We hire out equipment to restaurants and want a human-shaped waiter robot that carries one tray from kitchen to table.
Units move between sites every few months, and guests, staff and van crews handle them roughly.

1. It follows the 30 mm magnetic floor tape and 13.56 MHz floor tags already laid at our customers' sites.
2. The tray carries 5 kg and at least six paper cups of 85 mm rim. It lifts off for washing, and its rim is 900 to 1,150 mm high. The robot must know when the tray has been emptied.
3. Guests see a lit face, hear it speak and answer by touch. Height is 1,300 to 1,650 mm.
4. It turns on the spot within a 1,000 mm circle. The base is at most 600 mm across.
5. It weighs at most 40 kg, for two people to lift.
6. It crosses 10 mm floor strips and 1:12 ramps, and travels at 0.4 m/s or more without spilling.
7. It runs 10 hours on a charge and recharges within 8.
8. It stops for people and chairs ahead. Staff can stop it by hand. Without power it holds on the ramp; when switched off, one person can free it and push it.
9. A guest leaning on the tray's rim with 100 N must not tip it, nor a push at shoulder height of 20% of its weight.
10. Floors are wet-mopped, drinks get spilt on it, and rooms are at 5 to 40 °C.
11. Our staff change the battery or a main control board on site within 30 minutes, with hand tools.
12. We need 200 a year, at a build cost of about €2,500 each and at most €40,000 of tooling.

The maker is a general equipment builder with machining, sheet metal, welding and assembly. Its suppliers cover castings, forgings, mouldings, formed and laminated plastics, printing, springs, electronics and harnesses.

# The design

**What a loaded waiter asks of the floor**

1. **Load cases.** I estimate 33 kg, so 38 kg or 373 N with the tray full. The ramp asks 373 / 12 = 31 N, rolling about 12 N, and a gentle start 38 × 0.3 = 11 N: 54 N in all. A leaning guest adds 100 N at the rim. The shoulder push is 0.2 × 33 × 9.81 = 65 N.

**Turning with a tray out in front**

2. **Drive wheels on the body's axis.** Two 125 mm wheels on a 420 mm track turn the robot about its middle. The tray's rounded corner then sweeps 2 × (√(160² + 375²) + 40) = 895 mm. Wheels 170 mm further back would sweep 1,216 mm and miss the 1,000 mm circle.

3. **Omni wheels in front, castors behind.** A 75 mm front castor needs 67.5 mm of swing inside the skirt, so it touches the floor at most about 150 mm ahead. It would carry about 151 N, meet a 10 mm edge at 43 degrees and ask 140 N of thrust. On a floor with friction 0.5 the tyres give about 128 N. Two 125 mm omni wheels need no swing, stand 176 mm ahead and ask about 91 N. Behind, two 75 mm castors suffice for strips: they ask about 66 N.

4. **One sprung carriage for both drive wheels.** The swing arms hinge 85 mm ahead of the axle, and a 30 × 20 mm bar joins them. With separate arms, only castors and omni wheels would firmly resist leaning, and the estimated centre of mass would lie 83 mm inside their edge. Joined, the drive wheels count too, and it lies 141 mm inside. At a ramp's foot the wheels must drop 176 / 12 × 171 / 347 = 7.2 mm; they have 8.9 mm, and 11.1 mm of rise.

**Torque for a strip, brakes for a ramp**

5. **Motors.** The ramp case asks 54 × 0.0625 / 2 = 1.7 N m a wheel; the 24 V, 35:1 gear motors give 2.6 rated. The strip sets the peak. Spring and carriage weight press each tyre down with 35 × 140 / 85 + 23 = 81 N. From rest against a 10 mm edge, that asks 81 × 85 / 51 × 0.034 = 4.6 N m. The drivers allow 5.7 N m, and the coupling is rated 6. The gearhead is ordered to bear that 5.7 N m peak. Two 6001 bearings take the wheel load, so the gearhead carries none.

6. **Stopping.** Spring-applied motor brakes give 0.1 × 35 = 3.5 N m a wheel; the ramp asks 1.0. The stop button has two contacts, and either cuts both motors. It sits 830 mm up at the back, where a press tilts the robot little. A held button on the back opens the brakes, even with the main switch off.

**A tray that guests lean on**

7. **A steel skeleton inside thin skins.** Skins that carried the tray would need thick walls and strong seams. Instead, a 30 × 30 × 2 mm column stands on the lower of two aluminium decks above a 4 mm steel plate, and the upper deck braces it. Full tray and guest give 50 × 0.275 + 100 × 0.415 = 55 N m, about 40 MPa at the column's bolt holes. With the guest at the middle of the rim, the two 20 × 2 mm arm tubes share it: 27,600 / 464 = 60 MPa at the elbows. At a corner one arm takes nearly all of the guest's load: (25 × 275 + 100 × 415) / 464 = 104 MPa, where the steel yields at 235.

8. **Tray.** It rests loose on four force sensors, which report its load. Five tabs on the hand plate locate it. The front sensors stand 43 mm behind the rim, so the two front tabs catch the tray when a hand tilts it.

**A human figure at 200 a year**

9. **Vacuum-formed ABS, 3 mm.** An injection mould for the 905 mm skirt panels could alone use up the tooling budget. Hand-laid glass fibre needs cheap moulds, but takes hours of labour per robot and is denser. Front and rear skirt panels share one formed shape, as do both torso halves and both side lobes; trimming and drilling make the differences.

10. **Room to grow.** The lower shell stands on four cleats and slides on the column at the waist. From 5 to 40 °C its 826 mm grow 826 × 0.00009 × 35 = 2.6 mm, so the torso hangs 3 mm above it. A collar behind the gap keeps drips out.

**Ten hours, and a swap between courses**

11. **Battery.** 25.6 V × 18 Ah = 461 Wh, or 11.5 hours at 40 W. The 136 × 85 mm pack leaves through a 156 × 98 mm opening at the back.

12. **Boards and cables.** Four boards stand upright on the column, facing a second hatch; the widest, 140 mm, passes its 148 mm opening. Two looms climb the column to a junction board in the chest. Every lead to a board ends there in a keyed plug, and motor leads have slack for the carriage.

**Making**

- Skins, visor and tray: vacuum-formed and trimmed. Walls vary, so foam, glue lines and stepped catches take up the difference.
- Plates, decks, brackets: laser-cut, folded where needed; ABS ribs: routed; all without tooling.
- Column, yoke: sawn steel tube, welded. Arm tubes: bent.
- Housings, hubs, axles, pillars: turned from bar.
- Hands: printed PETG, since 200 of each side a year don't repay two moulds. Tyres: moulded TPU, bonded on.
- Bought: motors, couplings, bearings, castors, omni wheels, battery, screen, sensors, lamps, switches, speaker.

**Assembly**

1. Fit castors, omni wheels and tape sensor to the bottom plate.
2. Join the swing arms on a flat table, fit the wheels, and mount the carriage, then the tag reader.
3. Add battery cradle, pillars, springs, decks, column, board panel and looms.
4. Bond the lower shell on a jig, lower it over the column and screw it down from below.
5. Fit boards and battery through the hatches.
6. Add yoke, arms, torso, hands and tray plate, then head, visor and tray.

**Check against the brief**

1. Tape and tags: sensor 25 mm above the floor; to be tested on site.
2. Tray: met; 5 kg, eight cups, rim at 1,022 mm. Knowing when it is emptied: likely missed, since a last empty paper cup weighs very little: 9 g, likely less than resistive sensors drift. Load cells that bear a guest's 100 N must replace them.
3. Face, voice and touch: met. Height: met, about 1,490 mm.
4. Turning: met, 895 mm. Base: met, about 540 mm over the hatch.
5. Mass: met by estimate, 33 kg. Grips for two people aren't in the model yet, and van crews' knocks are untested; both must be settled before release.
6. Ramp: met by calculation. Speed: 0.5 m/s cruise; spilling to be tested. Strip: to be tested. From rest against the edge the tyres can slip below a friction of 0.65, so the robot waits at a tag before the strip and crosses in one go.
7. Running time: met by estimate with a new pack, 11.5 hours; a pack that has lost more than 13% of its capacity falls short, so it must be replaced by then. The 40 W is an estimate, to be measured, also at 5 °C. Charging: met, about 5 hours at 4 A.
8. Obstacles: to be tested. Four ultrasonic sensors look ahead at 536 mm and can miss low objects, a crawling child among them, so two more look ahead from 130 mm up on the skirt. These point 7 degrees upward, where a 1:12 ramp rises 4.8. Before release the low pair has to be tested on small bodies and chair legs, and must not halt the robot at ramps. Nothing looks backward, so it never reverses. Hand stop: met. Ramp hold: the brakes are strong enough, but facing downhill the tyres need a friction of 31 / (162 − 23) = 0.22; a wet ramp must prove it, or the tyres need more grip. Pushing when switched off: the button frees it, but the force to push it isn't shown and must be measured. With a flat battery the brakes stay shut; they need a hand release, which the model lacks.
9. Leaning on the rim: by estimate it tips at 373 × 141 / 240 = 219 N on the tray's corner if rigid, and about 160 N on its springs; to be tested. Shoulder push: **missed**. It tips at about 373 × 141 / 1,135 = 46 N if rigid and with the castors trailing, and at less on its springs or when a turn has swung the castors in, against 65. A round 600 mm skirt would raise the 46 N only to about 54 N. Before any robot goes among guests, its base must become a rounded square, 600 mm over the hatch, with omni wheels at all four corners. The drive wheels then need more drop for ramps, and the whole figure must shrink towards 1,300 mm until it withstands 20% of its new weight from any direction in a push test, tray full or empty. The model doesn't have these changes yet: it still has the present base, rear castors, wheel drop and height.
10. Water and temperature: to be tested. The wheel bearings have only their own seals, and the motors hang open under the plate. Both need splash covers, not drawn yet.
11. Battery and main boards: four hatch screws each; time to be tested. A motor change means taking off the upper body and lower shell, a workshop job.
12. Cost: not costed; quotes have yet to show €2,500 a robot and €40,000 of tooling. Formed skins with shared shapes, untooled sheet parts, printed hands and stock drive parts serve it.

design.py (build123d, millimetres) builds the pieces and their assembly, and ends with product, the parts list, where each made piece names the folder of its shop programs. Its other words: bodies: what moves as one, the first standing still; joins: how the copies of a body hold; joints: a tree, each at 0 in the pose drawn; holds_by: the pair that keeps a setting, or hand, or load; stops: copies that meet at the end of a range; rolls: how it runs on the floor; springs: their two ends; cables: drawn only; order: each copy with the way it comes from, and how far; show: about six seconds of the product at work; along: threaded on before the wire is fixed; in_place: wound, tied or threaded where it sits; carries: the load of its use; yearly: how many are made in a year; spec: the ratings, loads, sizes and flows of such a product; drives: what moves each axis; tools: tool points with their payload. Part 1 of 4:

FILE: design.py
import math
from functools import cache
from itertools import accumulate

from build123d import *


# Tape-guided waiter robot. It faces -y; its own left is +x. Shells are built where they stand, on the body's axis.

# ================================================================ sizes: skin
WALL = 3
BOND, SEAM = 0.15, 0.09  # least glue line in laps and round ribs: the methacrylate fills 2 mm where a wall is thin; each shell ends SEAM short of its parting plane
PAINT_T = 0.08  # the torso's and the ears' screws and the stop button bear on it
HEM_Z, WAIST_Z = 25, 930  # hem and waist seam
WAIST_GAP, COLLAR_PLAY, COLLAR_W = 3, 1.5, 12  # the lower shell grows and shrinks under the torso, with a collar behind the gap
# Rows of a skin: height, half width, half depth, fullness (2 is an ellipse). Depths
SKIRT = [(0, 250, 250, 2), (110, 267, 267, 2), (175, 255, 254, 2), (235, 222, 220, 2), (300, 177, 174, 2.05), (370, 139, 134, 2.15), (450, 123, 116, 2.25),
         (535, 133, 119, 2.3), (620, 151, 127, 2.3), (700, 159, 128, 2.3), (780, 147, 118, 2.3), (850, 122, 98, 2.3), (910, 108, 86, 2.4), (950, 108, 86, 2.4)]
# The white panels' edge over the side lobes: across the diagonal between front and side, and height
PANEL_EDGE = [(-58, 10), (-70, 100), (-76, 165), (-70, 222), (-56, 252), (-32, 283), (-3, 314), (26, 346), (42, 388), (44, 446), (47, 495), (57, 540), (72, 592), (92, 630), (122, 652)]
LOBE_X, LOBE_TOP = 85, 665  # a lobe's edges under the panels
TORSO = [(910, 108, 86, 2.4), (945, 109, 86, 2.4), (990, 121, 90, 2.6), (1037, 135, 95, 2.9), (1085, 143, 97, 3.2), (1125, 144, 96, 3.5), (1162, 144, 89, 3.5),
         (1186, 138, 75, 3.2), (1198, 118, 60, 2.8), (1203, 78, 48, 2.3), (1205, 35, 35, 2)]
DRAFT = 3  # of torso and plinth
PLINTH_W, PLINTH_H, PLINTH_R, PLINTH_Y, SCREEN_Z = 196, 137, 10, 103.5, 1112  # the back's plinth
HEAD_Z, HEAD_R = 1370, 119
HEAD = [(1219, 36, 38, 2), (1227, 45, 45, 2), (1242, 61, 55, 2.15), (1262, 83, 69, 2.3), (1282, 97, 85, 2.3), (1305, 108, 101, 2.2), (1335, 116, 113, 2.1),
        *[(HEAD_Z + HEAD_R * math.sin(math.radians(a)), *[HEAD_R * math.cos(math.radians(a))] * 2, 2) for a in (0, 15, 30, 45, 60, 75, 88)]]
VISOR_Y, VISOR_TILT, VISOR_LAP, VISOR_PLAY = -40, 13, 16, 0.7
VISOR_TAPE = (4, 10, 1)  # from the rim, width, thickness: the visor lies all round on foam tape, squeezed 30 %
VISOR_FIXINGS, VISOR_INSERT, VISOR_HOLE = [(1322, 33), (1445, 20)], (4, 3), 5  # height and angle of the two screws at each side
# A screw's shoulder stops on its insert, so that only a foam washer, squeezed 35 %, presses on the acrylic
VISOR_SHOULDER, VISOR_HEAD, VISOR_THREAD, VISOR_WASHER = (4, 5), (8, 1.3), 4, (10, 4, 2)
EAR_X, EAR_Z, EAR_TILT, EAR_D, EAR_H, EAR_WALL, EAR_SCREWS, EAR_BOND = 110, 1347, 6, 82, 24, 2, (36, -10), 0.2
GRILLE_ANGLE, GRILLE_STEP, GRILLE_HOLE = 13, 4.5, 5  # two rosettes of sound holes in the back of the head, in degrees about its centre
NECK_D, NECK_TOP, NECK_PLAY = 80, 1240, 0.5
ARM_X, ARM_FLAT, ARM_FULL = 175, 30, 2.3  # seam plane; the shoulder's opening lies ARM_FLAT inside it
WRIST_Y, WRIST_Z = -190, 971
# Rows of an arm: y, z, slant of the section, half depth, bulge outward, bulge inward. Elbow and forearm
ARM = [(WRIST_Y - 14, WRIST_Z, -90, 23, 23, 23), (-160, 969, -90, 25, 25, 24), (-110, 964, -90, 30, 29, 27), (-65, 961, -88, 34, 31, 28), (-34, 963, -68, 37, 32, 28),
       (-12, 974, -45, 39, 32, 28), (-2, 996, -22, 37, 32, 28), (0, 1025, -2, 36, 33, 28), (0, 1055, 0, 38, 34, 28), (0, 1085, 0, 41, 34, 34), (0, 1115, 0, 43, 34, 50),
       (0, 1138, 0, 39, 30, 58), (0, 1155, 0, 28, 22, 50), (0, 1165, 0, 15, 12, 30), (0, 1169, 0, 3, 3, 6)]
# Sections of the left hand from the wrist: y, centre x and z, half width, half height. Hands
PALM = [(8, 0, -5, 19, 19), (-2, 0, -4.5, 19.5, 19.5), (-20, -4, 1, 24, 24), (-45, -12, 5, 34, 25), (-70, -20, 8, 40, 21), (-90, -27, 13, 39, 13)]
FINGERS = [(-1, -80, 12, 62), (-20, -80, 17, 68), (-38, -78, 22, 66), (-53, -70, 28, 58), (11, -44, -2, 50)]  # root x and y, turn inward, length; the last is the thumb
TRAY_W, TRAY_D, TRAY_H, TRAY_R, TRAY_Y = 400, 280, 16, 40, -275
TRAY_WALL, TRAY_SLOPE, TRAY_FOOT = 2.9, 40, 27  # the floor begins TRAY_FOOT inside the rim
CUP_D, CUP_FOOT, CUP_H, CUPS = 85, 58, 102, [(-47, -257), (53, -245)]
SONAR_Z, SONAR_ANGLES, SONAR_D, SONAR_FACE, SONAR_L = 536, (38, 71, 109, 142), 19, 23, 20
LOW_SONAR_Z, LOW_SONAR_ANGLES, LOW_SONAR_SINK = 130, (75, 105), 0.18  # a second row for crawling children, just above the bottom plate; its flanges sink a little on the bulging skirt
SKIRT_LAMP_Z, SKIRT_LAMP, SHOULDER_LAMP_Z, SHOULDER_LAMP, LAMP_STEM, LAMP_L = 208, (34, 9), 1117, (28, 8), 12, 11
BOSS_D, BOSS_H, BOSS_SLOPE, BOSS_R = 42, 4, 35, 7  # the raised seat of a skirt lamp
BOW_Y, BOW_Z, BOW_TILT, BOW = -66, 1207, 25, [(5, 8, 5), (20, 16, 8), (36, 22, 8), (47, 23, 7), (53, 16, 3)]  # sections: x, half height, half thickness
SCREEN_W, SCREEN_H, BEZEL_T, SCREEN_BODY, SCREEN_VIEW = 186, 127, 5, (160, 100, 22), (156, 92)
PILOT_LAMP, PILOT_LAMP_X, PILOT_LAMP_Z = (6, 3), 86, (9, 16, 23, 30)  # the row of small windows in the bezel
GASKET_T, GASKET_FITTED, GASKET_RELIEF = 4, 2.8, 8.6  # foam behind the bezel, squeezed 30 %; the torso's screw heads lie in its notches
# Width, and from what height to what height, of each hatch and its opening: one for the battery, one for fuses and boards
HATCH, OPENING, HATCH_SCREW_Z, HATCH_ANGLES = (196, 86, 229), (156, 108, 206), (97, 218), (77, 103)
SERVICE_HATCH, SERVICE_OPENING, SERVICE_SCREW_Z, SERVICE_ANGLES = (176, 308, 630), (148, 330, 608), (318, 620), (70, 110)
HATCH_R, OPENING_R, HATCH_GAP, SOCKET_Z = 15, 8, 1.06, 264  # hatches lie on the flanges of rivet nuts
HATCH_SEAT = 0.05  # a screw's flat head stands so far off the middle of its curved seat
SEAL_W, SEAL_T, SEAL_LAND = 5, 1.5, 0.5  # foam tape round each opening, which its hatch squeezes 29 %
STOP_Z, STOP_HOLE, STOP_PANEL = 830, 22.5, 2  # the stop button sits low, on the slope of the hips at the back, where a press hardly tilts the robot
RELEASE_X, ROCKER_X, RELEASE_HOLE, ROCKER_HOLE, SOCKET_HOLE = -40, 40, 16.2, 23, 16.5  # brake release and main switch on the back
RIB_T, RIB_W, UPPER_RIB_Z, FORE_RIB_Y, BULKHEAD_T = 6, 16, 1032, -112, 10  # ribs and bulkhead
TRAY_LEAD_Y, TRAY_LEAD_Z, LEAD_HOLE, SHOULDER_HOLE = -150, 958, 10, 36  # cable ways: the tray lead's plugs are 7.3 across
COLUMN_PLAY, LOOM_HOLE, LOOM_Y = 0.3, (44, 16), 34  # the bulkhead slides on the column, and passes the looms' plugs
LAMP_HOLE, SONAR_WAY, SCREEN_WINDOW = LAMP_STEM + 0.2, SONAR_D + 3, (SCREEN_BODY[0] + 1, SCREEN_BODY[1] + 1, 6.5)

# ================================================================ sizes: chassis and frame, all
STEEL_T, ANGLE_T, DECK_T, SHEET_T, EDGE = 4, 5, 3, 2, 0.5  # plates, and the chamfer on turned ends
CLEAR = {3: 3.4, 4: 4.5, 5: 5.5, 6: 6.6, 8: 9}  # clearance holes
PITCH = {3: 0.5, 4: 0.7, 5: 0.8, 6: 1, 8: 1.25}
STANDOFF_HOLE, INSERT_HOLE, RIVET_NUT_HOLE, RIVET_FLANGE = 4.2, 6, 6, 1  # M3 clinch standoff, M5 heat-set insert, M4 rivet nut
CLINCH_HOLE = {3: 4.2, 4: 5.4, 6: 8.7}  # of clinch nuts
WHEEL_D, WHEEL_W, TRACK, TYRE_T = 125, 32, 420, 6
AXLE_Z = WHEEL_D / 2
CASTOR_D, CASTOR_W, CASTOR_H, CASTOR_TRAIL, CASTOR_PLATE, CASTOR_PITCH = 75, 25, 100, 30, (77, 67, 2.5), (61.5, 51.5)
CASTOR_HUB, CASTOR_PIN, CASTOR_RACE, CASTOR_HOLE = 32, 8, (50, 9), 8.2
# The body stands on two unsprung swivel castors behind, which swing 4 inside the hem, and on two omni wheels under the tray.
# These need no room to swivel, so they are as large as the drive wheels and stand right behind the hem.
# Sideways it also stands on the drive wheels, which a cross bar lets rise and drop only together
CASTOR_X, CASTOR_Y, OMNI_X, OMNI_Y = 110, 141, 65, -176
CASTOR_PLACES = {"rear left": (CASTOR_X, CASTOR_Y), "rear right": (-CASTOR_X, CASTOR_Y)}
OMNI_D, OMNI_W, OMNI_HUB, OMNI_BORE, OMNI_DISC = WHEEL_D, 38, (30, 42), 12.1, (116, 11)  # each runs on a pivot sleeve, between two angle brackets
ROLLERS, ROLLER_D, ROLLER_L, ROLLER_PIN, ROLLER_PLAY = 16, 18, 28, 4, 0.3  # in two staggered rows
PLATE_Z, PLATE_R = CASTOR_H, 245
WHEEL_NOTCH, ARM_NOTCH, NOTCH_PLAY, NOTCH_R = (-63, 63), (-8, 78), 4, 6  # from y to y: the wheels and the swing arms' tails rise through the plate
OMNI_NOTCH = OMNI_Y + 56  # the omni wheels rise through notches that run from here to the front edge
PLATE_TOP = PLATE_Z + STEEL_T
PILLAR_D, PILLAR_L, ROD_D, END_THREAD = 16, 110, 10, 16
MIDDLE_Z, MIDDLE_R, MIDDLE_BACK = PLATE_TOP + PILLAR_L, 205, 168
MIDDLE_TOP = MIDDLE_Z + DECK_T
UPPER_Z, UPPER_R, UPPER_BACK = MIDDLE_TOP + PILLAR_L, 140, 58
LOWER_PILLARS = [(s * x, y) for s in (1, -1) for x, y in ((100, -122), (125, 85))]
UPPER_PILLARS = [(x, y) for x in (85, -85) for y in (-85, 40)]
GROMMET_HOLE, GROMMET_BORE = 25, 21.8
RISER_X, RISER_Y = 85, -45
GROMMETS = [(RISER_X, RISER_Y), (-RISER_X, RISER_Y)]
CLEAT_ANGLES, CLEAT_SCREW_R, CLEAT_IN, CLEAT_W = (40, 140, 220, 320), 236, 226, 60
CLEAT_HOLE, LARGE_WASHER = 7.5, (18, 5.5, 2)  # 1.25 of play each way for the bonded shell; DIN 440 M5
# Swing arm: a rectangular tube between gearhead and wheel
SWING_X, SWING_W, SWING_H, SWING_T, SWING_R, SWING_Y = TRACK / 2 - 39, 40, 50, 4, 6, (-103, 72)
# The wheels rise 11.1 and drop 8.9, for a 10 mm strip and a 1:12 ramp
PIVOT_Y, SPRING_Y, BUMP, DROOP = -85, 55, 7.5, -6
ROD_HOLE, ROD_HOLE_Y = 19, SPRING_Y + 1.3  # in the middle of the rod's way across the arm
MOTOR_X, HOUSING_X = SWING_X - SWING_W / 2, SWING_X + SWING_W / 2
CROSS_BAR, CROSS_Y, CROSS_SCREWS, CROSS_THREAD, CROSS_WAY = (2 * MOTOR_X, 20, 30), 38, (9, -9), 15, 11  # its screws pass the arms' outer walls, and bear on the inner ones
MOTOR_D, MOTOR_L, MOTOR_SHAFT, MOTOR_BOSS, MOTOR_PCD = 42, (40, 67, 24, 14), (8, 22), 25, 32  # gearhead, motor, brake, encoder; gearhead face: 25 pilot, 4 x M4 on 32
COUPLING_X, COUPLING_D, COUPLING_L, SET_SCREWS = MOTOR_X + 8, 25, 28, (6, 23)
PILOT_D, PILOT_L, FLANGE_D, FLANGE_T, NOSE_D, NOSE_L, HOUSING_PCD, HOUSING_ANGLES, SHOULDER_BORE = 40, 3, 62, 5, 38, 27, 52, (30, 150, 210, 330), 24
BEARING_D, BEARING_OD, BEARING_W = 12, 28, 8  # 6001-2RS C3: seats 12 k6 and 28 N7
SPACER_L, SPACER_D, SPACER_BORE, SPACER_EDGE = 7, 16, 12.2, 0.3
STACK_L = 2 * BEARING_W + SPACER_L
CIRCLIP_GROOVE, CIRCLIP_SLOT = 29.4, 1.3  # DIN 472
HUB_X, HUB_L, HUB_D, WEB_T, RIM_T = HOUSING_X + STACK_L + SPACER_L, 18, 28, 5, 4
STUB_D, STUB_L, COLLAR_L, AXLE_L = 10, 13, 3, STACK_L + SPACER_L + HUB_L - 0.5
KEY, KEY_L, KEY_DEPTH, KEY_AT = 4, 12, 2.5, STACK_L + SPACER_L + 8.5  # DIN 6885
KEYWAY_TO, STUB_FLAT, AXLE_THREAD, HUB_FILLET, KEY_HOLE = BEARING_D / 2 + 1.8, 11, 12, 1.5, 7
BEARING_SEAT = BEARING_OD - 0.02
BEARING_FIT, HUB_FIT, STUB_FIT, PILOT_FIT, MOTOR_SEAT = BEARING_D + 0.01, BEARING_D - 0.02, STUB_D - 0.02, PILOT_D - 0.04, MOTOR_BOSS + 0.1
BUSH_OD, BUSH_FLANGE, SLEEVE_D, SLEEVE_BORE = 14, 1, 11.95, 8.5
SLEEVE_L = SWING_W + 2 * BUSH_FLANGE + 0.4
SPRING_WIRE, SPRING_D, SPRING_COILS = 2.2, 26, 11
SPRING_POCKET, ROD_WASHER = (SPRING_D + 0.5, 1.5), (20, 6.4, 1.5)  # the spring stands in a pocket of the arm, and its upper end is centred by the washer on its rod
SPRING_SEAT = AXLE_Z + SWING_H / 2 - SPRING_POCKET[1]
SPRING_L = MIDDLE_Z - SPRING_SEAT
# The springs give the tyres the grip to push the omni wheels onto a strip, and leave enough weight on the castors to keep the tray steady.
# The arms trail, so driving adds three quarters of the thrust to the tyres' load, and braking takes as much off
SPRING_FREE = SPRING_L + 22
BUFFER_D, BUFFER_T, BUFFER_WASHER_T, PAD_D, PAD_T = 25, 3, 1.5, 20, 4
BUFFER_TOP = AXLE_Z + (SWING_H / 2 - SWING_T) / math.cos(math.radians(DROOP)) + (SPRING_Y + BUFFER_D / 2 - PIVOT_Y) * math.tan(math.radians(DROOP))
ROD_TOP = MIDDLE_Z - ROD_WASHER[2]
ROD_L = round(ROD_TOP - BUFFER_TOP + BUFFER_T, 1)
BUMP_Y = round(PIVOT_Y + (PLATE_Z - PAD_T - AXLE_Z - SWING_H / 2 / math.cos(math.radians(BUMP))) / math.tan(math.radians(BUMP)) - 0.42 * PAD_D, 1)
ANGLE_W, ANGLE_FOOT, ANGLE_LEG, ANGLE_TAP, ANGLE_PITCH, ANGLE_BOLT = 36, 38, 52, 27, 18, PLATE_Z - AXLE_Z
BATTERY, BATTERY_Y, BATTERY_SOCKET, CUSHION = (136, 200, 85), 18, (45, 205, 65), (10, 180, 5)  # as far back as the hatch allows, against the tray
BATTERY_Z = PLATE_TOP + SHEET_T + CUSHION[2]
CRADLE_L, CRADLE_SIDE, CRADLE_FRONT, CRADLE_ROWS, CUSHION_X, STRAP_W, STRAP_T = 188, 34, (100, 60), (47, 132), 60, 25, 1.2
CRADLE_SCREWS, STRAP_SCREWS = [(x, y) for x in (30, -30) for y in CRADLE_ROWS], [(0, y) for y in CRADLE_ROWS]
TAPE_BAR, TAPE_Y, TAPE_Z, TAPE_BRACKET_W, TAPE_SCREW_X, TAPE_FOOT_Y = (160, 24, 20), 81, 35, 90, 30, 64
READER, READER_Y, READER_POSTS, READER_POST_L = (60, 40, 12), -45, 38, 60
COLUMN, TUBE_T, FOOT_W, FOOT_HOLES = 30, 2, 100, 80  # foot: 4 x 9 on an 80 square
COLUMN_Z = MIDDLE_TOP + STEEL_T
BULKHEAD_Z = WAIST_Z - BULKHEAD_T
TIE_Z = (700, 770, 840)
BAR, BAR_L, BAR_Z, SOCKET, SOCKET_L, YOKE_BOLTS, POST_TOP, NECK_BOLTS = 25, 250, 1135, 35, 90, (1050, 1098), 1322, (1285, 1311)
YOKE_CAP, CAP_VENT = (70, 33), 8  # closes the socket, and carries the shoulder bar on two seams of its length
COLUMN_TOP = BAR_Z - BAR / 2 - STEEL_T
SHIM = (24, 86, 0.5)  # between column and socket, picked to suit the tubes
TUBE_D, TUBE_BEND, TUBE_START, TUBE_Z, TUBE_END, ARM_PINS, HAND_BOLTS = 20, 40, 45, 976, -249, (60, 95), (-212, -238)
PIN_D, PIN_L = 6, 30  # ISO 8752
PLUG_D, PLUG_L, PLUG_HEAD, PLUG_SLOT, HAND_SPACER_D = 15.7, 48, 3, (2, 1.5), 10
CHEST_X, CHEST_Z, CHEST_BAND, CHEST_SPINE, STANDOFF_L = 85, 50, 16, 44, 80
CHEST_POSTS = [(x, SCREEN_Z + z) for x in (CHEST_X, -CHEST_X) for z in (-CHEST_Z, CHEST_Z)]
NECK_Z = SCREEN_Z + CHEST_Z + CHEST_BAND / 2
CLIP_X, CLIP_Z, CLIP_W, CLIP_REACH = 66, 1096, 24, 20
HAND_PLATE_Z, HAND_WINDOW, HAND_NOTCH, TAB_L, PAD_GIVE = 999, (170, 140), (160, 22), 14, 0.15
TRAY_FEET = [(x, y) for x in (145, -145) for y in (83, -97)]  # each foot is a force sensor; wired side by side they give the whole load, wherever it stands
SENSOR_HOLE, SPLITTER, SPLITTER_Y = 8, (50, 14, 8), -186
HAND_SPACER_L = HAND_PLATE_Z - TUBE_Z - TUBE_D / 2
PAD_Z = HAND_PLATE_Z + DECK_T
TRAY_Z = PAD_Z + PAD_T - PAD_GIVE
TAB_IN, TAB_W, REAR_TAB_W, FRONT_TAB_X, SIDE_TAB_Y = TRAY_FOOT + 4.3, 30, 60, 100, -50  # the tabs begin TAB_IN inside the tray's rim, and pass its wall by 1 mm
LAMP_NUT, SOCKET_NUT = (12, 15, 3), (16, 19, 3)  # thread, across flats, height
SEATS = {"shoulder": (0.12, 0.2), "socket": (0, 0.26), "stop": (-PAINT_T, 0.28)}  # on a curved wall: how far a flange sinks, and its nut or catch stands off
SPEAKER_Z, FACE_Z = 1372, 1375
SPEAKER_W, SPEAKER_DEEP, SPEAKER_CUT, SPEAKER_PITCH, SPEAKER_HOLE, SPEAKER_RIM = 66, 33, 61, 53, 3.6, 2
SPEAKER_TRAY, SPEAKER_MAG, SPEAKER_MAG_T, SPEAKER_MAG_ID, SPEAKER_PLATE = 19, 45, 8, 22, 3  # basket, magnet and its plates

# Circuit boards: length, width, hole pitches, and the middle of each socket. On the boards that face the back, y points down
BOARD_T, BOARD_R, BOARD_POST = 1.6, 3, 10
PANEL, PANEL_Z, PANEL_SCREWS = (144, 262), 469, (349, 429, 509, 589)  # the plate on the column's back that carries the base's four boards
CONTROLLER, CONTROLLER_Z = (140, 90, 128, 78), 551
CONTROLLER_SOCKETS = {"power": (0, 37), "left driver": (25, 37), "right driver": (-25, 37), "tape": (47, 37), "tag reader": (-58, 22),
                      "sonar 1": (48, -37), "sonar 2": (32, -37), "sonar 3": (-32, -37), "sonar 4": (-48, -37),
                      "sonar 5": (16, -37), "sonar 6": (-16, -37), "signal loom": (0, -37)}
POWER, POWER_Z = (130, 84, 118, 72), 458
POWER_SOCKETS = {"battery": (22, 33), "charger": (0, 33), "power loom": (14, -33), "left driver": (50, 10), "right driver": (50, -10), "controller": (-30, -33),
                 "left skirt": (46, 33), "right skirt": (-46, 33), "stop": (-42, -12)}
DRIVER, DRIVER_X, DRIVER_Z = (64, 70, 54, 60), 36, 375
DRIVER_SOCKETS = {"supply": (-10, -27), "motor": (0, 27), "signal": (12, -28)}
JUNCTION, JUNCTION_Z = (72, 56, 32, 46), 995
JUNCTION_SOCKETS = {"power loom": (20, 11), "signal loom": (-20, 11), "screen": (-24, 0), "head": (-4, 0), "tray": (24, 0),
                    "switch": (26, -11), "release": (-12, -11), "left shoulder": (8, -11), "right shoulder": (-28, -11)}
FACE = (120, 80, 104, 64)
FACE_SOCKETS = {"loom": (0, -33), "speaker": (34, -33)}

MIN, MAX = (Align.CENTER, Align.CENTER, Align.MIN), (Align.CENTER, Align.CENTER, Align.MAX)


# ================================================================ sculpted skins
def spline(rows):
    """The natural cubic spline through rows of numbers, as a function of 0 to 1."""
    steps = [math.dist(a[:3], b[:3]) for a, b in zip(rows, rows[1:])]
    knots, last = [0, *accumulate(steps)], len(rows) - 1
    columns = []
    for values in zip(*rows):
        gain, bend = [0] * (last + 1), [0] * (last + 1)
        for k in range(1, last):
            pivot = 2 * (steps[k - 1] + steps[k]) - steps[k - 1] * gain[k - 1]
            kink = (values[k + 1] - values[k]) / steps[k] - (values[k] - values[k - 1]) / steps[k - 1]
            gain[k], bend[k] = steps[k] / pivot, (6 * kink - steps[k - 1] * bend[k - 1]) / pivot
        for k in range(last - 1, 0, -1):
            bend[k] -= gain[k] * bend[k + 1]
        columns.append((values, bend))

    def row(t):
        k = min(max(sum(s <= t * knots[-1] for s in knots) - 1, 0), last - 1)
        b = (t * knots[-1] - knots[k]) / steps[k]
        a = 1 - b
        return [a * v[k] + b * v[k + 1] + ((a**3 - a) * m[k] + (b**3 - b) * m[k + 1]) * steps[k] ** 2 / 6 for v, m in columns]

    return row


def surface(rows, draft=0):
    """A skin through rows (z, half width, half depth, fullness[, x, slant]): its point at t along it and at an angle round it (0 is +x, 90 is -y), inset along the normal.
    With draft, its sides and top lean in from the seam."""
    row = spline([(r[0], r[1], r[4] if len(r) > 4 else 0, r[2], r[3], r[5] if len(r) > 4 else 0) for r in rows])

    def spot(t, angle):
        z, wide, x, deep, full, slant = row(t)
        c, s = math.cos(math.radians(angle)), math.sin(math.radians(angle))
        r = (abs(c) ** full + abs(s) ** full) ** (-1 / full)
        lean = math.tan(math.radians(draft)) * deep * r * s * (z - rows[0][0]) / (rows[-1][0] - rows[0][0])
        across = (wide - 1.4 * lean) * r * c
        return Vector(x + across * math.cos(math.radians(slant)), -deep * r * s, z - lean + across * math.sin(math.radians(slant)))

    def point(t, angle, inset=0):
        out = (spot(t + 1e-4, angle) - spot(t - 1e-4, angle)).cross(spot(t, angle + 0.01) - spot(t, angle - 0.01)).normalized()
        return spot(t, angle) - out * inset

    return point


def flattened(points):
    """The points of an end section, brought into one plane."""
    middle = points[len(points) // 2]
    normal = (points[0] - middle).cross(points[-1] - middle).normalized()
    return [p - normal * (p - middle).dot(normal) for p in points]


@cache
def lofted(skin, inset, sections=40):
    """The half of a skin on the -y side as a solid, reaching a little past its seam."""
    outlines = []
    for k in range(sections):
        points = [skin(k / (sections - 1), angle, inset) for angle in range(-12, 193, 6)]
        points = flattened(points) if k in (0, sections - 1) else points
        outlines.append(Wire([Edge.make_spline(points, parameters=list(range(len(points)))), Edge.make_line(points[-1], points[0])]))
    return Solid.make_loft(outlines)


def level(skin, angle, inset, value, axis="Z"):
    """How far along a skin its point at that angle reaches the value on an axis."""
    low, high = 0, 1
    for _ in range(24):
        t = (low + high) / 2
        low, high = (t, high) if getattr(skin(t, angle, inset), axis) < value else (low, t)
    return t


def seat(skin, z, angle, inset=0):
    """Where a fitting sits on a skin: z points out along the normal."""
    t = level(skin, angle, 0, z)
    out = skin(t, angle, -1) - skin(t, angle)
    return Location(Plane(skin(t, angle, inset), Vector(0, 0, 1).cross(out), out))


def contour(skin, inset, value, axis="Z"):
    """Points of a half skin where an axis has that value, from seam to seam."""
    return [skin(level(skin, angle, inset, value, axis), angle, inset) for angle in range(0, 181, 12)]


def block(x0, x1, y0, y1, z0, z1):
    return Solid.make_box(x1 - x0, y1 - y0, z1 - z0, Plane((x0, y0, z0)))


def plan(at):
    return at.position.X, at.position.Y


def opposite(at):
    """The like place on the robot's other side."""
    origin, normal = [(-v.X, v.Y, v.Z) for v in (at.position, Plane(at).z_dir)]
    return Location(Plane(origin, z_dir=normal))


def crosswise(rows):
    return [(z, deep, wide, full) for z, wide, deep, full in rows]


skirt_skin, lobe_skin, torso_skin = surface(SKIRT), surface(crosswise(SKIRT)), surface(TORSO, DRAFT)
visor_skin, head_skin = surface(HEAD), surface(crosswise(HEAD))
outer_arm_skin, inner_arm_skin = [surface([(z, deep, bulge[k], ARM_FULL, y, slant) for y, z, slant, deep, *bulge in ARM]) for k in (0, 1)]

# ================================================================ places
TURNED, FLIP, QUARTER = Rot(0, 0, 180), Rot(180, 0, 0), Rot(0, 0, 90)
TO_X, FROM_X, TO_FRONT, TO_BACK = Rot(0, 90, 0), Rot(0, -90, 0), Rot(90, 0, 0), Rot(-90, 0, 0)  # where each turns a piece's z
SIDES = (Rot(0, 0, 0), TURNED)
DRIVES = (Pos(0, 0, AXLE_Z), Pos(0, 0, AXLE_Z) * Rot(0, 180, 0))  # the right drive unit is the left one turned over
CASTORS = [Pos(x, y, CASTOR_H) * Rot(0, 0, -90) for x, y in CASTOR_PLACES.values()]
CASTOR_CORNERS = [(x * CASTOR_PITCH[1] / 2, y * CASTOR_PITCH[0] / 2) for x in (1, -1) for y in (-1, 1)]
CASTOR_BOLTS = [(x + u, y + v) for x, y in CASTOR_PLACES.values() for u, v in CASTOR_CORNERS]
OMNIS = [Pos(0, OMNI_Y, AXLE_Z) * side * Pos(OMNI_X, 0, 0) * TO_X for side in SIDES]  # z points outward
ROLLER_R, ROLLER_ROW = (OMNI_D - ROLLER_D) / 2, (OMNI_W - ROLLER_D) / 2
ROLLER_PLACES = [Rot(0, 0, 360 * k / ROLLERS) * Pos(ROLLER_R, 0, (-1) ** k * ROLLER_ROW) * TO_FRONT for k in range(ROLLERS)]
OMNI_ROLLERS = [wheel * at for wheel in OMNIS for at in ROLLER_PLACES]
OMNI_ANGLES = [Pos(*plan(at), PLATE_Z) * side * Pos(SLEEVE_L / 2, 0, 0) for at, sides in zip(OMNIS, (SIDES, SIDES[::-1])) for side in sides]  # outer, then inner; feet away from the wheel
SPRINGS = [(SWING_X, SPRING_Y), (-SWING_X, SPRING_Y)]
PIVOT_ANGLES = [side * Pos(-x, 0, 0) for side in (Pos(0, PIVOT_Y, PLATE_Z) * TURNED, Pos(0, PIVOT_Y, PLATE_Z)) for x in (SWING_X + SLEEVE_L / 2 + ANGLE_T, SWING_X - SLEEVE_L / 2)]  # feet inward
COLUMN_ANGLES = [Pos(0, 0, UPPER_Z) * side * Pos(COLUMN / 2, 0, 0) for side in SIDES]
CLEATS = [Rot(0, 0, a) * Pos(CLEAT_SCREW_R, 0, PLATE_TOP) for a in CLEAT_ANGLES]
TAPE_SCREWS = [(x, -TAPE_FOOT_Y) for x in (TAPE_SCREW_X, -TAPE_SCREW_X)]
BOARD_PANEL, BOARD_Y = Pos(0, COLUMN / 2, PANEL_Z) * TO_BACK, COLUMN / 2 + BOARD_POST
# The base's four boards stand upright, with every screw and plug in line with the service opening. The junction board is on the rear chest plate
BOARDS = {"power": (POWER, Pos(0, BOARD_Y, POWER_Z) * TO_BACK), "left driver": (DRIVER, Pos(DRIVER_X, BOARD_Y, DRIVER_Z) * TO_BACK),
          "right driver": (DRIVER, Pos(-DRIVER_X, BOARD_Y, DRIVER_Z) * TO_BACK), "controller": (CONTROLLER, Pos(0, BOARD_Y, CONTROLLER_Z) * TO_BACK),
          "junction": (JUNCTION, Pos(0, SOCKET / 2 + BOARD_POST, JUNCTION_Z) * TO_BACK)}
BOARD_POSTS = [at * Pos(x * size[2] / 2, y * size[3] / 2, -BOARD_POST) for size, at in BOARDS.values() for x in (1, -1) for y in (1, -1)]
PANEL_POSTS = [plan(BOARD_PANEL.inverse() * at) for at in BOARD_POSTS[:-4]]
JUNCTION_POSTS = [(at.position.X, at.position.Z - SCREEN_Z) for at in BOARD_POSTS[-4:]]
FACE_POSTS = [(x * FACE[2] / 2, FACE_Z + z * FACE[3] / 2) for x in (1, -1) for z in (-1, 1)]
FRAME_BACK = BAR / 2 + SHEET_T
HEAD_FRAME = Pos(0, FRAME_BACK, 0) * TO_FRONT
FACE_BOARD = Pos(0, BAR / 2 - STANDOFF_L, FACE_Z) * TO_FRONT
SPEAKER_SCREWS = [(x * SPEAKER_PITCH / 2, SPEAKER_Z + z * SPEAKER_PITCH / 2) for x in (1, -1) for z in (-1, 1)]
VISOR = Pos(0, VISOR_Y, HEAD_Z) * Rot(90 - VISOR_TILT, 0, 0)  # the visor's rim; the head halves are built about it too
EARS = [side * Pos(EAR_X, 0, EAR_Z) * Rot(0, 90 + EAR_TILT, 0) for side in SIDES]
ARMS = [Pos(s * ARM_X, 0, 0) * QUARTER for s in (1, -1)]
SONARS = [seat(skirt_skin, SONAR_Z, a) for a in SONAR_ANGLES] + [seat(skirt_skin, LOW_SONAR_Z, a, LOW_SONAR_SINK) for a in LOW_SONAR_ANGLES]
LOBE_LAMP = seat(lobe_skin, SKIRT_LAMP_Z, 90, WALL + BOND - BOSS_H)
ARM_LAMP = seat(outer_arm_skin, SHOULDER_LAMP_Z, 90)
TRAY_LEAD = Pos(TRAY_LEAD_Y, 20, TRAY_LEAD_Z) * TO_BACK
SKIRT_LAMPS = [side * QUARTER * LOBE_LAMP for side in SIDES]
SHOULDER_LAMPS = [ARMS[0] * ARM_LAMP, opposite(ARMS[0] * ARM_LAMP)]
HATCH_SCREWS = [seat(skirt_skin, z, a) for z in HATCH_SCREW_Z for a in HATCH_ANGLES]
SERVICE_SCREWS = [seat(skirt_skin, z, a) for z in SERVICE_SCREW_Z for a in SERVICE_ANGLES]
VISOR_SCREWS = [seat(visor_skin, z, 90 + s * (a - 90)) for s in (1, -1) for z, a in VISOR_FIXINGS]
CHARGE_SOCKET, STOP_SEAT = seat(skirt_skin, SOCKET_Z, 90), seat(skirt_skin, STOP_Z, 90)
STOP_BUTTON = TURNED * STOP_SEAT * Pos(0, 0, -SEATS["stop"][0])
RELEASE_BUTTON, MAIN_SWITCH = Pos(RELEASE_X, PLINTH_Y + PAINT_T, SCREEN_Z) * TO_BACK, Pos(ROCKER_X, PLINTH_Y, SCREEN_Z) * TO_BACK


def angle_taps(angles):
    return [plan(at * Pos(ANGLE_TAP, s * ANGLE_PITCH / 2)) for at in angles for s in (1, -1)]


def bore(places, diameter, depth=None):
    """Holes along z of each place: right through, or that deep to both sides of it."""
    with Locations(*places):
        Hole(diameter / 2, depth)


# ================================================================ lower shell
def panel_opening():
    """The room that a white panel leaves to the left lobe."""
    with BuildPart() as opening:
        with BuildSketch(Plane((0, 0, 0), (1, 1, 0), (1, -1, 0))):
            with BuildLine():
                Spline(*PANEL_EDGE)
                Polyline(PANEL_EDGE[-1], (250, PANEL_EDGE[-1][1]), (250, PANEL_EDGE[0][1]), PANEL_EDGE[0])
            make_face()
        extrude(amount=300)
    return opening.part


@cache
def skirt_panel():
    opening = panel_opening()
    with BuildPart() as panel:
        add(lofted(skirt_skin, 0) & block(-300, 300, -300, -SEAM, HEM_Z, WAIST_Z))
        add([lofted(skirt_skin, WALL)], mode=Mode.SUBTRACT)
        add(opening, mode=Mode.SUBTRACT)
        add(opening.mirror(Plane.YZ), mode=Mode.SUBTRACT)
    return panel.part


def make_front_panel():
    blank = skirt_panel()
    with BuildPart() as panel:
        add(blank)
        with Locations(*SONARS):
            Cylinder(SONAR_D / 2, 20, mode=Mode.SUBTRACT)
    return panel.part


def make_rear_panel():
    blank = skirt_panel()
    with BuildPart() as panel:
        add(blank)
        with BuildSketch(Plane.XZ):
            for width, low, high in (OPENING, SERVICE_OPENING):
                with Locations((0, (low + high) / 2)):
                    RectangleRounded(width, high - low, OPENING_R)
        extrude(amount=300, mode=Mode.SUBTRACT)
        with Locations(*HATCH_SCREWS, *SERVICE_SCREWS):
            Cylinder(RIVET_NUT_HOLE / 2, 20, mode=Mode.SUBTRACT)
        with Locations(CHARGE_SOCKET):
            Cylinder(SOCKET_HOLE / 2, 20, mode=Mode.SUBTRACT)
        with Locations(STOP_SEAT):
            Cylinder(STOP_HOLE / 2, 20, mode=Mode.SUBTRACT)
    return panel.part


def lobe_sonar_ways():
    """The outer knee sensor passes the lap; a way at both edges lets one lobe serve both sides."""
    return [seat(lobe_skin, SONAR_Z, 90 + s * SONAR_ANGLES[0]) for s in (1, -1)]


def lobe_body(inset):
    """A solid of the lobe's skin with the lamp's boss on it."""
    slope, deep = math.radians(BOSS_SLOPE), 4 * BOSS_H
    top = BOSS_D / 2 - inset * math.tan(slope / 2)
    with BuildPart() as boss:
        Cone(top + deep / math.tan(slope), top, deep, align=MAX)
        fillet(boss.edges().filter_by(GeomType.CIRCLE).sort_by(Axis.Z)[-1], BOSS_R - inset)
    return lofted(lobe_skin, WALL + BOND + inset) + LOBE_LAMP * Pos(0, 0, -inset) * boss.part


def make_side_lobe():
    outside, inside = lobe_body(0), lobe_body(WALL)
    with BuildPart() as lobe:
        add(outside & block(-300, 300, -300, -LOBE_X, HEM_Z, LOBE_TOP))
        add(inside, mode=Mode.SUBTRACT)
        with Locations(*lobe_sonar_ways()):
            Cylinder(SONAR_WAY / 2, 24, mode=Mode.SUBTRACT)
        with Locations(LOBE_LAMP):
            Cylinder(LAMP_HOLE / 2, 20, mode=Mode.SUBTRACT)
    return lobe.part


def skirt_hatch(width, low, high, screws):
    with BuildPart() as hatch:
        with BuildSketch(Plane.XZ):
            with Locations((0, (low + high) / 2)):
                RectangleRounded(width, high - low, HATCH_R)
        extrude(amount=300)
        add(lofted(skirt_skin, -HATCH_GAP - WALL), mode=Mode.INTERSECT)
        add(lofted(skirt_skin, -HATCH_GAP), mode=Mode.SUBTRACT)
        with Locations(*screws):
            Cylinder(CLEAR[4] / 2, 20, mode=Mode.SUBTRACT)
    return hatch.part


def make_hatch():
    return skirt_hatch(*HATCH, HATCH_SCREWS)


def make_service_hatch():
    return skirt_hatch(*SERVICE_HATCH, SERVICE_SCREWS)


def make_hatch_seal(width, low, high):
    """Foam tape, stuck round an opening inside the hatch's screws."""
    with BuildPart() as seal:
        with BuildSketch(Plane.XZ):
            with Locations((0, (low + high) / 2)):
                for land, mode in ((SEAL_LAND + SEAL_W, Mode.ADD), (SEAL_LAND, Mode.SUBTRACT)):
                    RectangleRounded(width + 2 * land, high - low + 2 * land, OPENING_R + land, mode=mode)
        extrude(amount=300)
        add(lofted(skirt_skin, -SEAL_T), mode=Mode.INTERSECT)
        add(lofted(skirt_skin, 0), mode=Mode.SUBTRACT)
    return seal.part


def waist_section(inset):
    half = [(p.X, p.Y) for p in contour(skirt_skin, inset, WAIST_Z)]
    with BuildSketch() as section:
        with BuildLine():
            Spline(*half, *[(-x, -y) for x, y in half[1:-1]], periodic=True)
        make_face()
    return section.sketch


def make_waist_bulkhead():
    """It centres the shell on the column and is free to slide there: the cleats alone set the shell's height."""
    outline = waist_section(WALL + BOND + 0.05)
    with BuildPart() as bulkhead:
        with BuildSketch():
            add(outline)
            RectangleRounded(COLUMN + 2 * COLUMN_PLAY, COLUMN + 2 * COLUMN_PLAY, 2, mode=Mode.SUBTRACT)
            with Locations((0, LOOM_Y)):
                SlotOverall(*LOOM_HOLE, mode=Mode.SUBTRACT)
        extrude(amount=BULKHEAD_T)
    return bulkhead.part


def make_waist_collar():
    """On the bulkhead: the torso laps it, and what runs down the torso stays outside."""
    outside, inside = [waist_section(WALL + COLLAR_PLAY + width) for width in (0, COLLAR_W)]
    with BuildPart() as collar:
        with BuildSketch():
            add(outside)
            add(inside, mode=Mode.SUBTRACT)
        extrude(amount=BULKHEAD_T)
    return collar.part


def seam_rib(skin, start, end):
    """A strip that backs a seam from inside, between two places along the skin."""
    edges = [[skin(start + (end - start) * k / 14, 0, inset) for k in range(15)] for inset in (WALL + BOND, WALL + RIB_W)]
    with BuildPart() as rib:
        with BuildSketch(Plane.XY.offset(-RIB_T / 2)):
            with BuildLine():
                outside, inside = [Spline(*[(p.X, p.Z) for p in edge]) for edge in edges]
                Line(outside @ 0, inside @ 0)
                Line(outside @ 1, inside @ 1)
            make_face()
        extrude(amount=RIB_T, dir=(0, 0, 1))
    return rib.part


def make_hip_rib():
    return seam_rib(skirt_skin, level(skirt_skin, 0, 0, LOBE_TOP + 5), level(skirt_skin, 0, 0, BULKHEAD_Z - 5))


def make_skirt_cleat():
    with BuildPart() as cleat:
        with BuildSketch():
            with Locations((-CLEAT_SCREW_R, 0)):
                Circle(SKIRT[1][1] - 2 * WALL - 2 * BOND)
            with Locations((CLEAT_IN - CLEAT_SCREW_R, 0)):
                Rectangle(50, CLEAT_W, align=(Align.MIN, Align.CENTER), mode=Mode.INTERSECT)
        extrude(amount=BULKHEAD_T)
        Hole(INSERT_HOLE / 2)
    return cleat.part


# ================================================================ torso, arms, tray
def plinth(inset):
    less = inset * (1 - math.tan(math.radians(DRAFT)))
    with BuildPart() as pad:
        with BuildSketch(Plane.XZ.offset(PLINTH_Y - inset)):
            with Locations((0, SCREEN_Z)):
                RectangleRounded(PLINTH_W - 2 * less, PLINTH_H - 2 * less, PLINTH_R - less)
        extrude(amount=-50, taper=-DRAFT)
        fillet(pad.edges().group_by(Axis.Y)[0], 4.5 - inset)
    return pad.part


def chest(body, inset):
    """A solid of the torso's skin with the plinth blended into it."""
    with BuildPart() as solid:
        add([body, plinth(inset)])
        skin = solid.faces().sort_by(SortBy.AREA).filter_by(GeomType.BSPLINE)[-1]
        fillet(skin.inner_wires()[0].edges(), 2.4 + 0.7 * inset)
    return solid.part


@cache
def torso_half():
    outside, inside = [chest(lofted(torso_skin, inset), inset) for inset in (0, WALL)]
    with BuildPart() as shell:
        add(outside & block(-200, 200, -200, -SEAM, WAIST_Z + WAIST_GAP, 1300))
        add(inside, mode=Mode.SUBTRACT)
        with Locations((0, 0, TORSO[-1][0])):
            Cylinder(NECK_D / 2 + NECK_PLAY, 30, mode=Mode.SUBTRACT)
        with Locations(Pos(0, 0, BAR_Z) * TO_X):
            Cylinder(SHOULDER_HOLE / 2, 400, mode=Mode.SUBTRACT)
        with Locations(*[Pos(x, -PLINTH_Y, z) * TO_FRONT for x, z in CHEST_POSTS]):
            Cylinder(CLEAR[4] / 2, 10, mode=Mode.SUBTRACT)
    return shell.part


def make_torso_front():
    blank = torso_half()
    with BuildPart() as shell:
        add(blank)
        with BuildSketch(Plane.XZ.offset(PLINTH_Y)):
            with Locations((0, SCREEN_Z)):
                RectangleRounded(*SCREEN_WINDOW)
        extrude(amount=5, both=True, mode=Mode.SUBTRACT)
    return shell.part


def make_torso_back():
    blank = torso_half()
    with BuildPart() as shell:
        add(blank)
        for at, hole in ((RELEASE_BUTTON, RELEASE_HOLE), (MAIN_SWITCH, ROCKER_HOLE)):
            with Locations(TURNED * at):
                Cylinder(hole / 2, 10, mode=Mode.SUBTRACT)
    return shell.part


def make_screen_gasket():
    """As cut. It seals the window, and keeps the clips pressing whatever the wall's thickness."""
    with BuildPart() as gasket:
        with BuildSketch():
            RectangleRounded(SCREEN_W - 1, SCREEN_H - 1, 6)
            RectangleRounded(*SCREEN_WINDOW, mode=Mode.SUBTRACT)
            with Locations((0, CHEST_Z), (0, -CHEST_Z)):
                SlotCenterToCenter(2 * CHEST_X, GASKET_RELIEF, mode=Mode.SUBTRACT)
        extrude(amount=GASKET_T)
    return gasket.part


def make_neck():
    with BuildPart() as neck:
        with BuildSketch():
            Circle(NECK_D / 2)
            Circle(NECK_D / 2 - WALL, mode=Mode.SUBTRACT)
        extrude(amount=NECK_TOP - NECK_Z)
    return neck.part


def arm_half(skin, depth):
    return (lofted(skin, 0) & block(WRIST_Y, 100, -depth, -SEAM, 900, 1200)) - lofted(skin, WALL)


@cache
def make_left_outer_arm():
    with BuildPart() as shell:
        add(arm_half(outer_arm_skin, 60))
        with Locations(ARM_LAMP):
            Cylinder(LAMP_HOLE / 2, 16, mode=Mode.SUBTRACT)
    return shell.part


def make_right_outer_arm():
    return mirror(make_left_outer_arm(), Plane.XZ)


@cache
def make_right_inner_arm():
    with BuildPart() as shell:
        add(arm_half(inner_arm_skin, ARM_FLAT))
    return shell.part

def make_left_inner_arm():
    blank = make_right_inner_arm()
    with BuildPart() as shell:
        add(blank)
        mirror(about=Plane.XZ, mode=Mode.REPLACE)
        with Locations(TRAY_LEAD):
            Cylinder(LEAD_HOLE / 2, 30, mode=Mode.SUBTRACT)  # the tray's lead
    return shell.part


def arm_rib(value, axis, across, centre, way):
    """A rib that fills the arm where an axis has that value. It is pushed over the tube from one side; the cable hole lies at the other."""
    outer, inner = [[(-s * p.Y, way * (getattr(p, across) - centre)) for p in contour(skin, WALL + BOND, value, axis)] for s, skin in ((1, outer_arm_skin), (-1, inner_arm_skin))]
    with BuildPart() as rib:
        with BuildSketch(Plane.XY.offset(-RIB_T / 2)) as outline:
            with BuildLine():
                Spline(*outer, *inner[-2:0:-1], periodic=True)
            make_face()
            with Locations((0, 25)):
                SlotCenterToCenter(50, TUBE_D + 0.3, rotation=90, mode=Mode.SUBTRACT)
            fillet(outline.vertices().filter_by(lambda v: v.Y > 1 and abs(abs(v.X) - TUBE_D / 2) < 1), 1.5)
            with Locations((0, -21)):
                Circle(LEAD_HOLE / 2, mode=Mode.SUBTRACT)
        extrude(amount=RIB_T, dir=(0, 0, 1))
    return rib.part


def make_upper_arm_rib():
    return arm_rib(UPPER_RIB_Z - RIB_T / 2, "Z", "X", 0, -1)


def make_forearm_rib():
    return arm_rib(FORE_RIB_Y - RIB_T / 2, "X", "Z", TUBE_Z, 1)


@cache
def make_left_hand():
    top = HAND_PLATE_Z - TUBE_Z
    with BuildPart() as hand:
        for y, x, z, wide, high in PALM:
            with BuildSketch(Plane.XZ.offset(-y)):
                with Locations((x, z)):
                    Ellipse(wide, high)
        loft()
        for x, y, turn, length in FINGERS:
            with BuildSketch(Plane(Pos(x, y, top - 7.5) * Rot(0, 0, -90 - turn))):
                with BuildLine():
                    knuckle = Polyline((0, 0), (0, 8.2), (length * 0.55, 8.6), (length - 7, 7.8))
                    RadiusArc(knuckle @ 1, (length + 0.8, 0), 7.8)
                    Line((length + 0.8, 0), (0, 0))
                make_face()
            revolve(axis=Axis((x, y, top - 7.5), (-math.sin(math.radians(turn)), -math.cos(math.radians(turn)), 0)))
        split(bisect_by=Plane.XY.offset(top), keep=Keep.BOTTOM)  # the hand plate lies here
        with Locations(Pos(0, TUBE_END - PLUG_HEAD - WRIST_Y - 1, 0) * TO_BACK):
            Cylinder(TUBE_D / 2 + 0.25, 100, align=MIN, mode=Mode.SUBTRACT)
        with Locations(*[(0, y - WRIST_Y) for y in HAND_BOLTS]):
            Cylinder(HAND_SPACER_D / 2 + 0.25, 30, align=MIN, mode=Mode.SUBTRACT)  # the spacers hold the hand on its tube
    return hand.part


def make_right_hand():
    return mirror(make_left_hand(), Plane.YZ)


def tray_body(inset):
    """The tray as a solid block under its rim; with an inset, the room above it."""
    slope = math.radians(TRAY_SLOPE)
    foot, rise = TRAY_FOOT + inset * math.tan(slope / 2), TRAY_H - TRAY_WALL
    with BuildPart() as body:
        with BuildSketch(Plane.XY.offset(inset)):
            RectangleRounded(TRAY_W - 2 * foot, TRAY_D - 2 * foot, TRAY_R - foot)
        extrude(amount=rise, taper=TRAY_SLOPE - 90)
        fillet(body.edges().group_by(Axis.Z)[0], 9 - inset)
        with BuildSketch(Plane.XY.offset(inset + rise)):
            RectangleRounded(TRAY_W + 8 * inset, TRAY_D + 8 * inset, TRAY_R)
        extrude(amount=TRAY_WALL)
        root = body.faces().filter_by(Plane.XY).sort_by(Axis.Z)[1].inner_wires()[0]
        fillet(root.edges(), 2 + inset)
    return body.part


def make_tray():
    outside, room = tray_body(0), tray_body(TRAY_WALL)
    with BuildPart() as tray:
        add(outside)
        add(room, mode=Mode.SUBTRACT)
    return tray.part


# ================================================================ head
def head_body(solid, inset):
    """A solid of the head's skin on the left side, flattened for the ear, about the visor's rim."""
    flat = Plane(EARS[0]).offset(-inset)
    with BuildPart() as body:
        add(QUARTER * solid)
        split(bisect_by=flat, keep=Keep.BOTTOM)
        fillet(body.faces().filter_by(flat).sort_by(Axis.X)[-1].edges(), 12 - inset)
    return VISOR.inverse() * body.part


def grille():
    rosette = [(k * GRILLE_STEP * math.cos(math.radians(a)), k * GRILLE_STEP * math.sin(math.radians(a))) for k in (1, 2) for a in range(0, 360, 60 // k)]
    return [VISOR.inverse() * Pos(0, 0, HEAD_Z) * Rot(0, 0, -GRILLE_ANGLE - u) * Rot(v, 0, 0) * Pos(0, HEAD_R, 0) * TO_BACK for u, v in [(0, 0), *rosette]]


def ear_screws(ear, frame=Pos()):
    return [frame.inverse() * Pos(0, EAR_SCREWS[1]) * ear * Pos(s * EAR_SCREWS[0] / 2, 0) for s in (1, -1)]


@cache
def make_left_head():
    outside, inside = [head_body(lofted(head_skin, inset), inset) for inset in (0, WALL)]
    with BuildPart() as shell:
        add(outside & block(SEAM, 200, -200, 200, -200, VISOR_LAP))
        add(inside, mode=Mode.SUBTRACT)
        with Locations(VISOR.inverse() * Pos(0, 0, HEAD[0][0])):
            Cylinder(NECK_D / 2 + NECK_PLAY, 40, mode=Mode.SUBTRACT)
        with Locations(*ear_screws(EARS[0], VISOR)):
            Cylinder(CLEAR[4] / 2, 10, mode=Mode.SUBTRACT)
        with Locations(*[VISOR.inverse() * at for at in VISOR_SCREWS[:2]]):
            Cylinder(VISOR_INSERT[0] / 2, 10, mode=Mode.SUBTRACT)
        with Locations(*grille()):
            Cylinder(GRILLE_HOLE / 2, 20, mode=Mode.SUBTRACT)
    return shell.part


def make_right_head():
    return mirror(make_left_head(), Plane.YZ)


def make_head_keel():
    return seam_rib(head_skin, level(head_skin, 0, 0, NECK_TOP + 10), 0.97)


def make_visor():
    outside, inside = [VISOR.inverse() * lofted(visor_skin, inset) for inset in (-WALL - VISOR_PLAY, -VISOR_PLAY)]
    with BuildPart() as visor:
        add(outside)
        split(bisect_by=Plane.XY)
        add(inside, mode=Mode.SUBTRACT)
        with Locations(*[VISOR.inverse() * at for at in VISOR_SCREWS]):
            Cylinder(VISOR_HOLE / 2, 10, mode=Mode.SUBTRACT)
    return visor.part


def make_visor_seal():
    """Foam tape, stuck round the head's lap and punched for the screws."""
    start, width, thickness = VISOR_TAPE
    outside, inside = [VISOR.inverse() * lofted(visor_skin, inset) for inset in (-thickness, 0)]
    with BuildPart() as seal:
        add(outside & block(-200, 200, -200, 200, start, start + width))
        add(inside, mode=Mode.SUBTRACT)
        with Locations(*[VISOR.inverse() * at for at in VISOR_SCREWS]):
            Cylinder(VISOR_HOLE / 2, 10, mode=Mode.SUBTRACT)
    return seal.part


def ear_body(inset):
    """A low dome on a short tapered wall, reaching below its seat."""
    with BuildPart() as ear:
        with BuildSketch(Plane.XZ) as profile:
            with BuildLine():
                wall = Polyline((0, EAR_H), (0, -8), (EAR_D / 2 + 1, -8), (EAR_D / 2 - 1.5, 12))
                RadiusArc((0, EAR_H), wall @ 1, ((EAR_D / 2 - 1.5) ** 2 + (EAR_H - 12) ** 2) / (2 * (EAR_H - 12)))
            make_face()
            fillet(profile.vertices().filter_by(lambda v: abs(v.Y - 12) < 0.1), 9)
        revolve(axis=Axis.Z)
        if inset:
            offset(amount=-inset)
    return ear.part


def make_ear_cap():
    outside, inside = ear_body(0), ear_body(EAR_WALL)
    with BuildPart() as ear:
        add(outside)
        split(bisect_by=Plane.XY)
        add(inside, mode=Mode.SUBTRACT)
    return ear.part


# ================================================================ sheet metal
def flange(at, width, leg, thickness, angle=90):
    """A bend of one thickness' radius and its straight leg. It starts at the underside of an edge; x of the place points off the sheet, z the way it folds."""
    with BuildPart() as fold:
        with BuildSketch(Plane.YZ):
            Rectangle(width, thickness, align=(Align.CENTER, Align.MIN))
        revolve(axis=Axis((0, 0, 2 * thickness), (0, -1, 0)), revolution_arc=angle)
        with Locations(Pos(0, 0, 2 * thickness) * Rot(0, -angle, 0) * Pos(0, 0, -2 * thickness)):
            Box(leg, width, thickness, align=(Align.MIN, Align.CENTER, Align.MIN))
    return at * fold.part


def make_bottom_plate():
    with BuildPart() as plate:
        with BuildSketch() as outline:
            Circle(PLATE_R)
            for x, (front, back) in ((HOUSING_X, WHEEL_NOTCH), (MOTOR_X, ARM_NOTCH)):
                with Locations(*[(s * (x - NOTCH_PLAY + PLATE_R / 2), (front + back) / 2) for s in (1, -1)]):
                    Rectangle(PLATE_R, back - front, mode=Mode.SUBTRACT)
            with Locations(*[(x, OMNI_NOTCH) for x in (OMNI_X, -OMNI_X)]):
                Rectangle(OMNI_W + 2 * NOTCH_PLAY, PLATE_R, align=(Align.CENTER, Align.MAX), mode=Mode.SUBTRACT)
            fillet(outline.vertices(), NOTCH_R)
        extrude(amount=STEEL_T)
        bore(GROMMETS, GROMMET_HOLE)
        bore(CASTOR_BOLTS, CLEAR[8])
        bore(LOWER_PILLARS, CLEAR[6])
        bore(angle_taps(PIVOT_ANGLES + OMNI_ANGLES), CLEAR[5])
        bore([plan(at) for at in CLEATS], CLEAT_HOLE)
        bore([(READER_POSTS, READER_Y), (-READER_POSTS, READER_Y)], CLEAR[4])
        bore(CRADLE_SCREWS + STRAP_SCREWS + TAPE_SCREWS, 4)  # tapped M4
    return plate.part


def make_middle_deck():
    with BuildPart() as deck:
        with BuildSketch() as outline:
            Circle(MIDDLE_R)
            with Locations((0, MIDDLE_BACK)):
                Rectangle(2 * MIDDLE_R, MIDDLE_R, align=(Align.CENTER, Align.MIN), mode=Mode.SUBTRACT)  # the battery lead rises here
            fillet(outline.vertices().group_by(Axis.Y)[-1], 20)
        extrude(amount=DECK_T)
        bore(GROMMETS, GROMMET_HOLE)
        bore(GridLocations(FOOT_HOLES, FOOT_HOLES, 2, 2).local_locations, CLEAR[8])
        bore(LOWER_PILLARS + UPPER_PILLARS + SPRINGS, CLEAR[6])
    return deck.part


def make_top_deck():
    with BuildPart() as deck:
        with BuildSketch() as outline:
            Circle(UPPER_R)
            with Locations((0, UPPER_BACK)):
                Rectangle(2 * UPPER_R, UPPER_R, align=(Align.CENTER, Align.MIN), mode=Mode.SUBTRACT)
            fillet(outline.vertices().group_by(Axis.Y)[-1], 15)
            RectangleRounded(COLUMN + 1, COLUMN + 1, 2, mode=Mode.SUBTRACT)
        extrude(amount=DECK_T)
        bore(UPPER_PILLARS, CLEAR[6])
        bore(angle_taps(COLUMN_ANGLES), CLEAR[5])
    return deck.part


def make_board_panel():
    with BuildPart() as panel:
        with BuildSketch():
            RectangleRounded(*PANEL, 5)
        extrude(amount=DECK_T)
        bore(PANEL_POSTS, STANDOFF_HOLE)
        bore([(0, PANEL_Z - z) for z in PANEL_SCREWS], CLEAR[4])
    return panel.part


def make_angle_bracket():
    """Its foot lies under z = 0 and its leg hangs at x = 0. It carries the pivots and the omni wheels, and ties the column to the top deck."""
    leg = flange(Pos(2 * ANGLE_T, 0, 0) * Rot(0, 180, 0), ANGLE_W, ANGLE_LEG - 2 * ANGLE_T, ANGLE_T)
    with BuildPart() as bracket:
        add([block(2 * ANGLE_T, ANGLE_FOOT, -ANGLE_W / 2, ANGLE_W / 2, -ANGLE_T, 0), leg])
        fillet(bracket.edges().filter_by(Axis.X).group_by(Axis.Z)[0] + bracket.edges().filter_by(Axis.Z).group_by(Axis.X)[-1], 5)
        bore(angle_taps([Pos()]), 5)  # tapped M5
        bore([Pos(0, 0, -ANGLE_BOLT) * TO_X], SLEEVE_BORE)
    return bracket.part


def make_battery_cradle():
    half, start = BATTERY[0] / 2 + 1 - SHEET_T, BATTERY_Y + SHEET_T
    walls = [flange(Pos(0, start + CRADLE_L / 2) * side * Pos(half, 0), CRADLE_L, CRADLE_SIDE, SHEET_T) for side in SIDES]
    walls.append(flange(Pos(0, start) * Rot(0, 0, -90), *CRADLE_FRONT, SHEET_T))
    with BuildPart() as cradle:
        add([block(-half, half, start, start + CRADLE_L, 0, SHEET_T), *walls])
        fillet(cradle.edges().filter_by(lambda e: abs(e.length - SHEET_T) < 0.01 and e.center().Z > CRADLE_SIDE), 5)
        add(block(-STRAP_W / 2 - 1, STRAP_W / 2 + 1, BATTERY_Y - 5, start + 6, -1, 11), mode=Mode.SUBTRACT)  # the strap's slot runs through the bend
        bore(CRADLE_SCREWS + STRAP_SCREWS, CLEAR[4])
    return cradle.part


def make_tape_bracket():
    """Under the bottom plate, with the sensor's face at y = 0 and the foot toward +y."""
    drop = PLATE_Z - TAPE_Z
    leg = flange(Pos(0, 2 * SHEET_T, 0) * Rot(0, 0, 90) * Rot(0, 180, 0), TAPE_BRACKET_W, drop + 12 - 2 * SHEET_T, SHEET_T)
    with BuildPart() as bracket:
        add([block(-TAPE_BRACKET_W / 2, TAPE_BRACKET_W / 2, 2 * SHEET_T, TAPE_Y - TAPE_FOOT_Y + 9, -SHEET_T, 0), leg])
        fillet(bracket.edges().filter_by(Axis.Y).group_by(Axis.Z)[0] + bracket.edges().filter_by(Axis.Z).group_by(Axis.Y)[-1], 4)
        bore([(s * TAPE_SCREW_X, TAPE_Y - TAPE_FOOT_Y) for s in (1, -1)], CLEAR[4])
        with BuildSketch(Plane.XZ):
            with Locations((TAPE_SCREW_X, -drop), (-TAPE_SCREW_X, -drop)):
                SlotOverall(12, CLEAR[4], rotation=90)  # sets the height over the tape
        extrude(amount=-SHEET_T, mode=Mode.SUBTRACT)
    return bracket.part


def make_column_foot():
    with BuildPart() as foot:
        with BuildSketch():
            RectangleRounded(FOOT_W, FOOT_W, 8)
        extrude(amount=STEEL_T)
        bore(GridLocations(FOOT_HOLES, FOOT_HOLES, 2, 2).local_locations, CLEAR[8])
    return foot.part


def make_yoke_cap():
    with BuildPart() as cap:
        with BuildSketch():
            RectangleRounded(*YOKE_CAP, 2)
        extrude(amount=STEEL_T)
        Hole(CAP_VENT / 2)
    return cap.part


def make_yoke_shim():
    """About the lower end of the yoke's socket."""
    with BuildPart() as shim:
        with BuildSketch():
            RectangleRounded(*SHIM[:2], 2, align=(Align.CENTER, Align.MIN))
        extrude(amount=SHIM[2])
        bore([(0, z) for z in SOCKET_HOLES], CLEAR[8])
    return shim.part
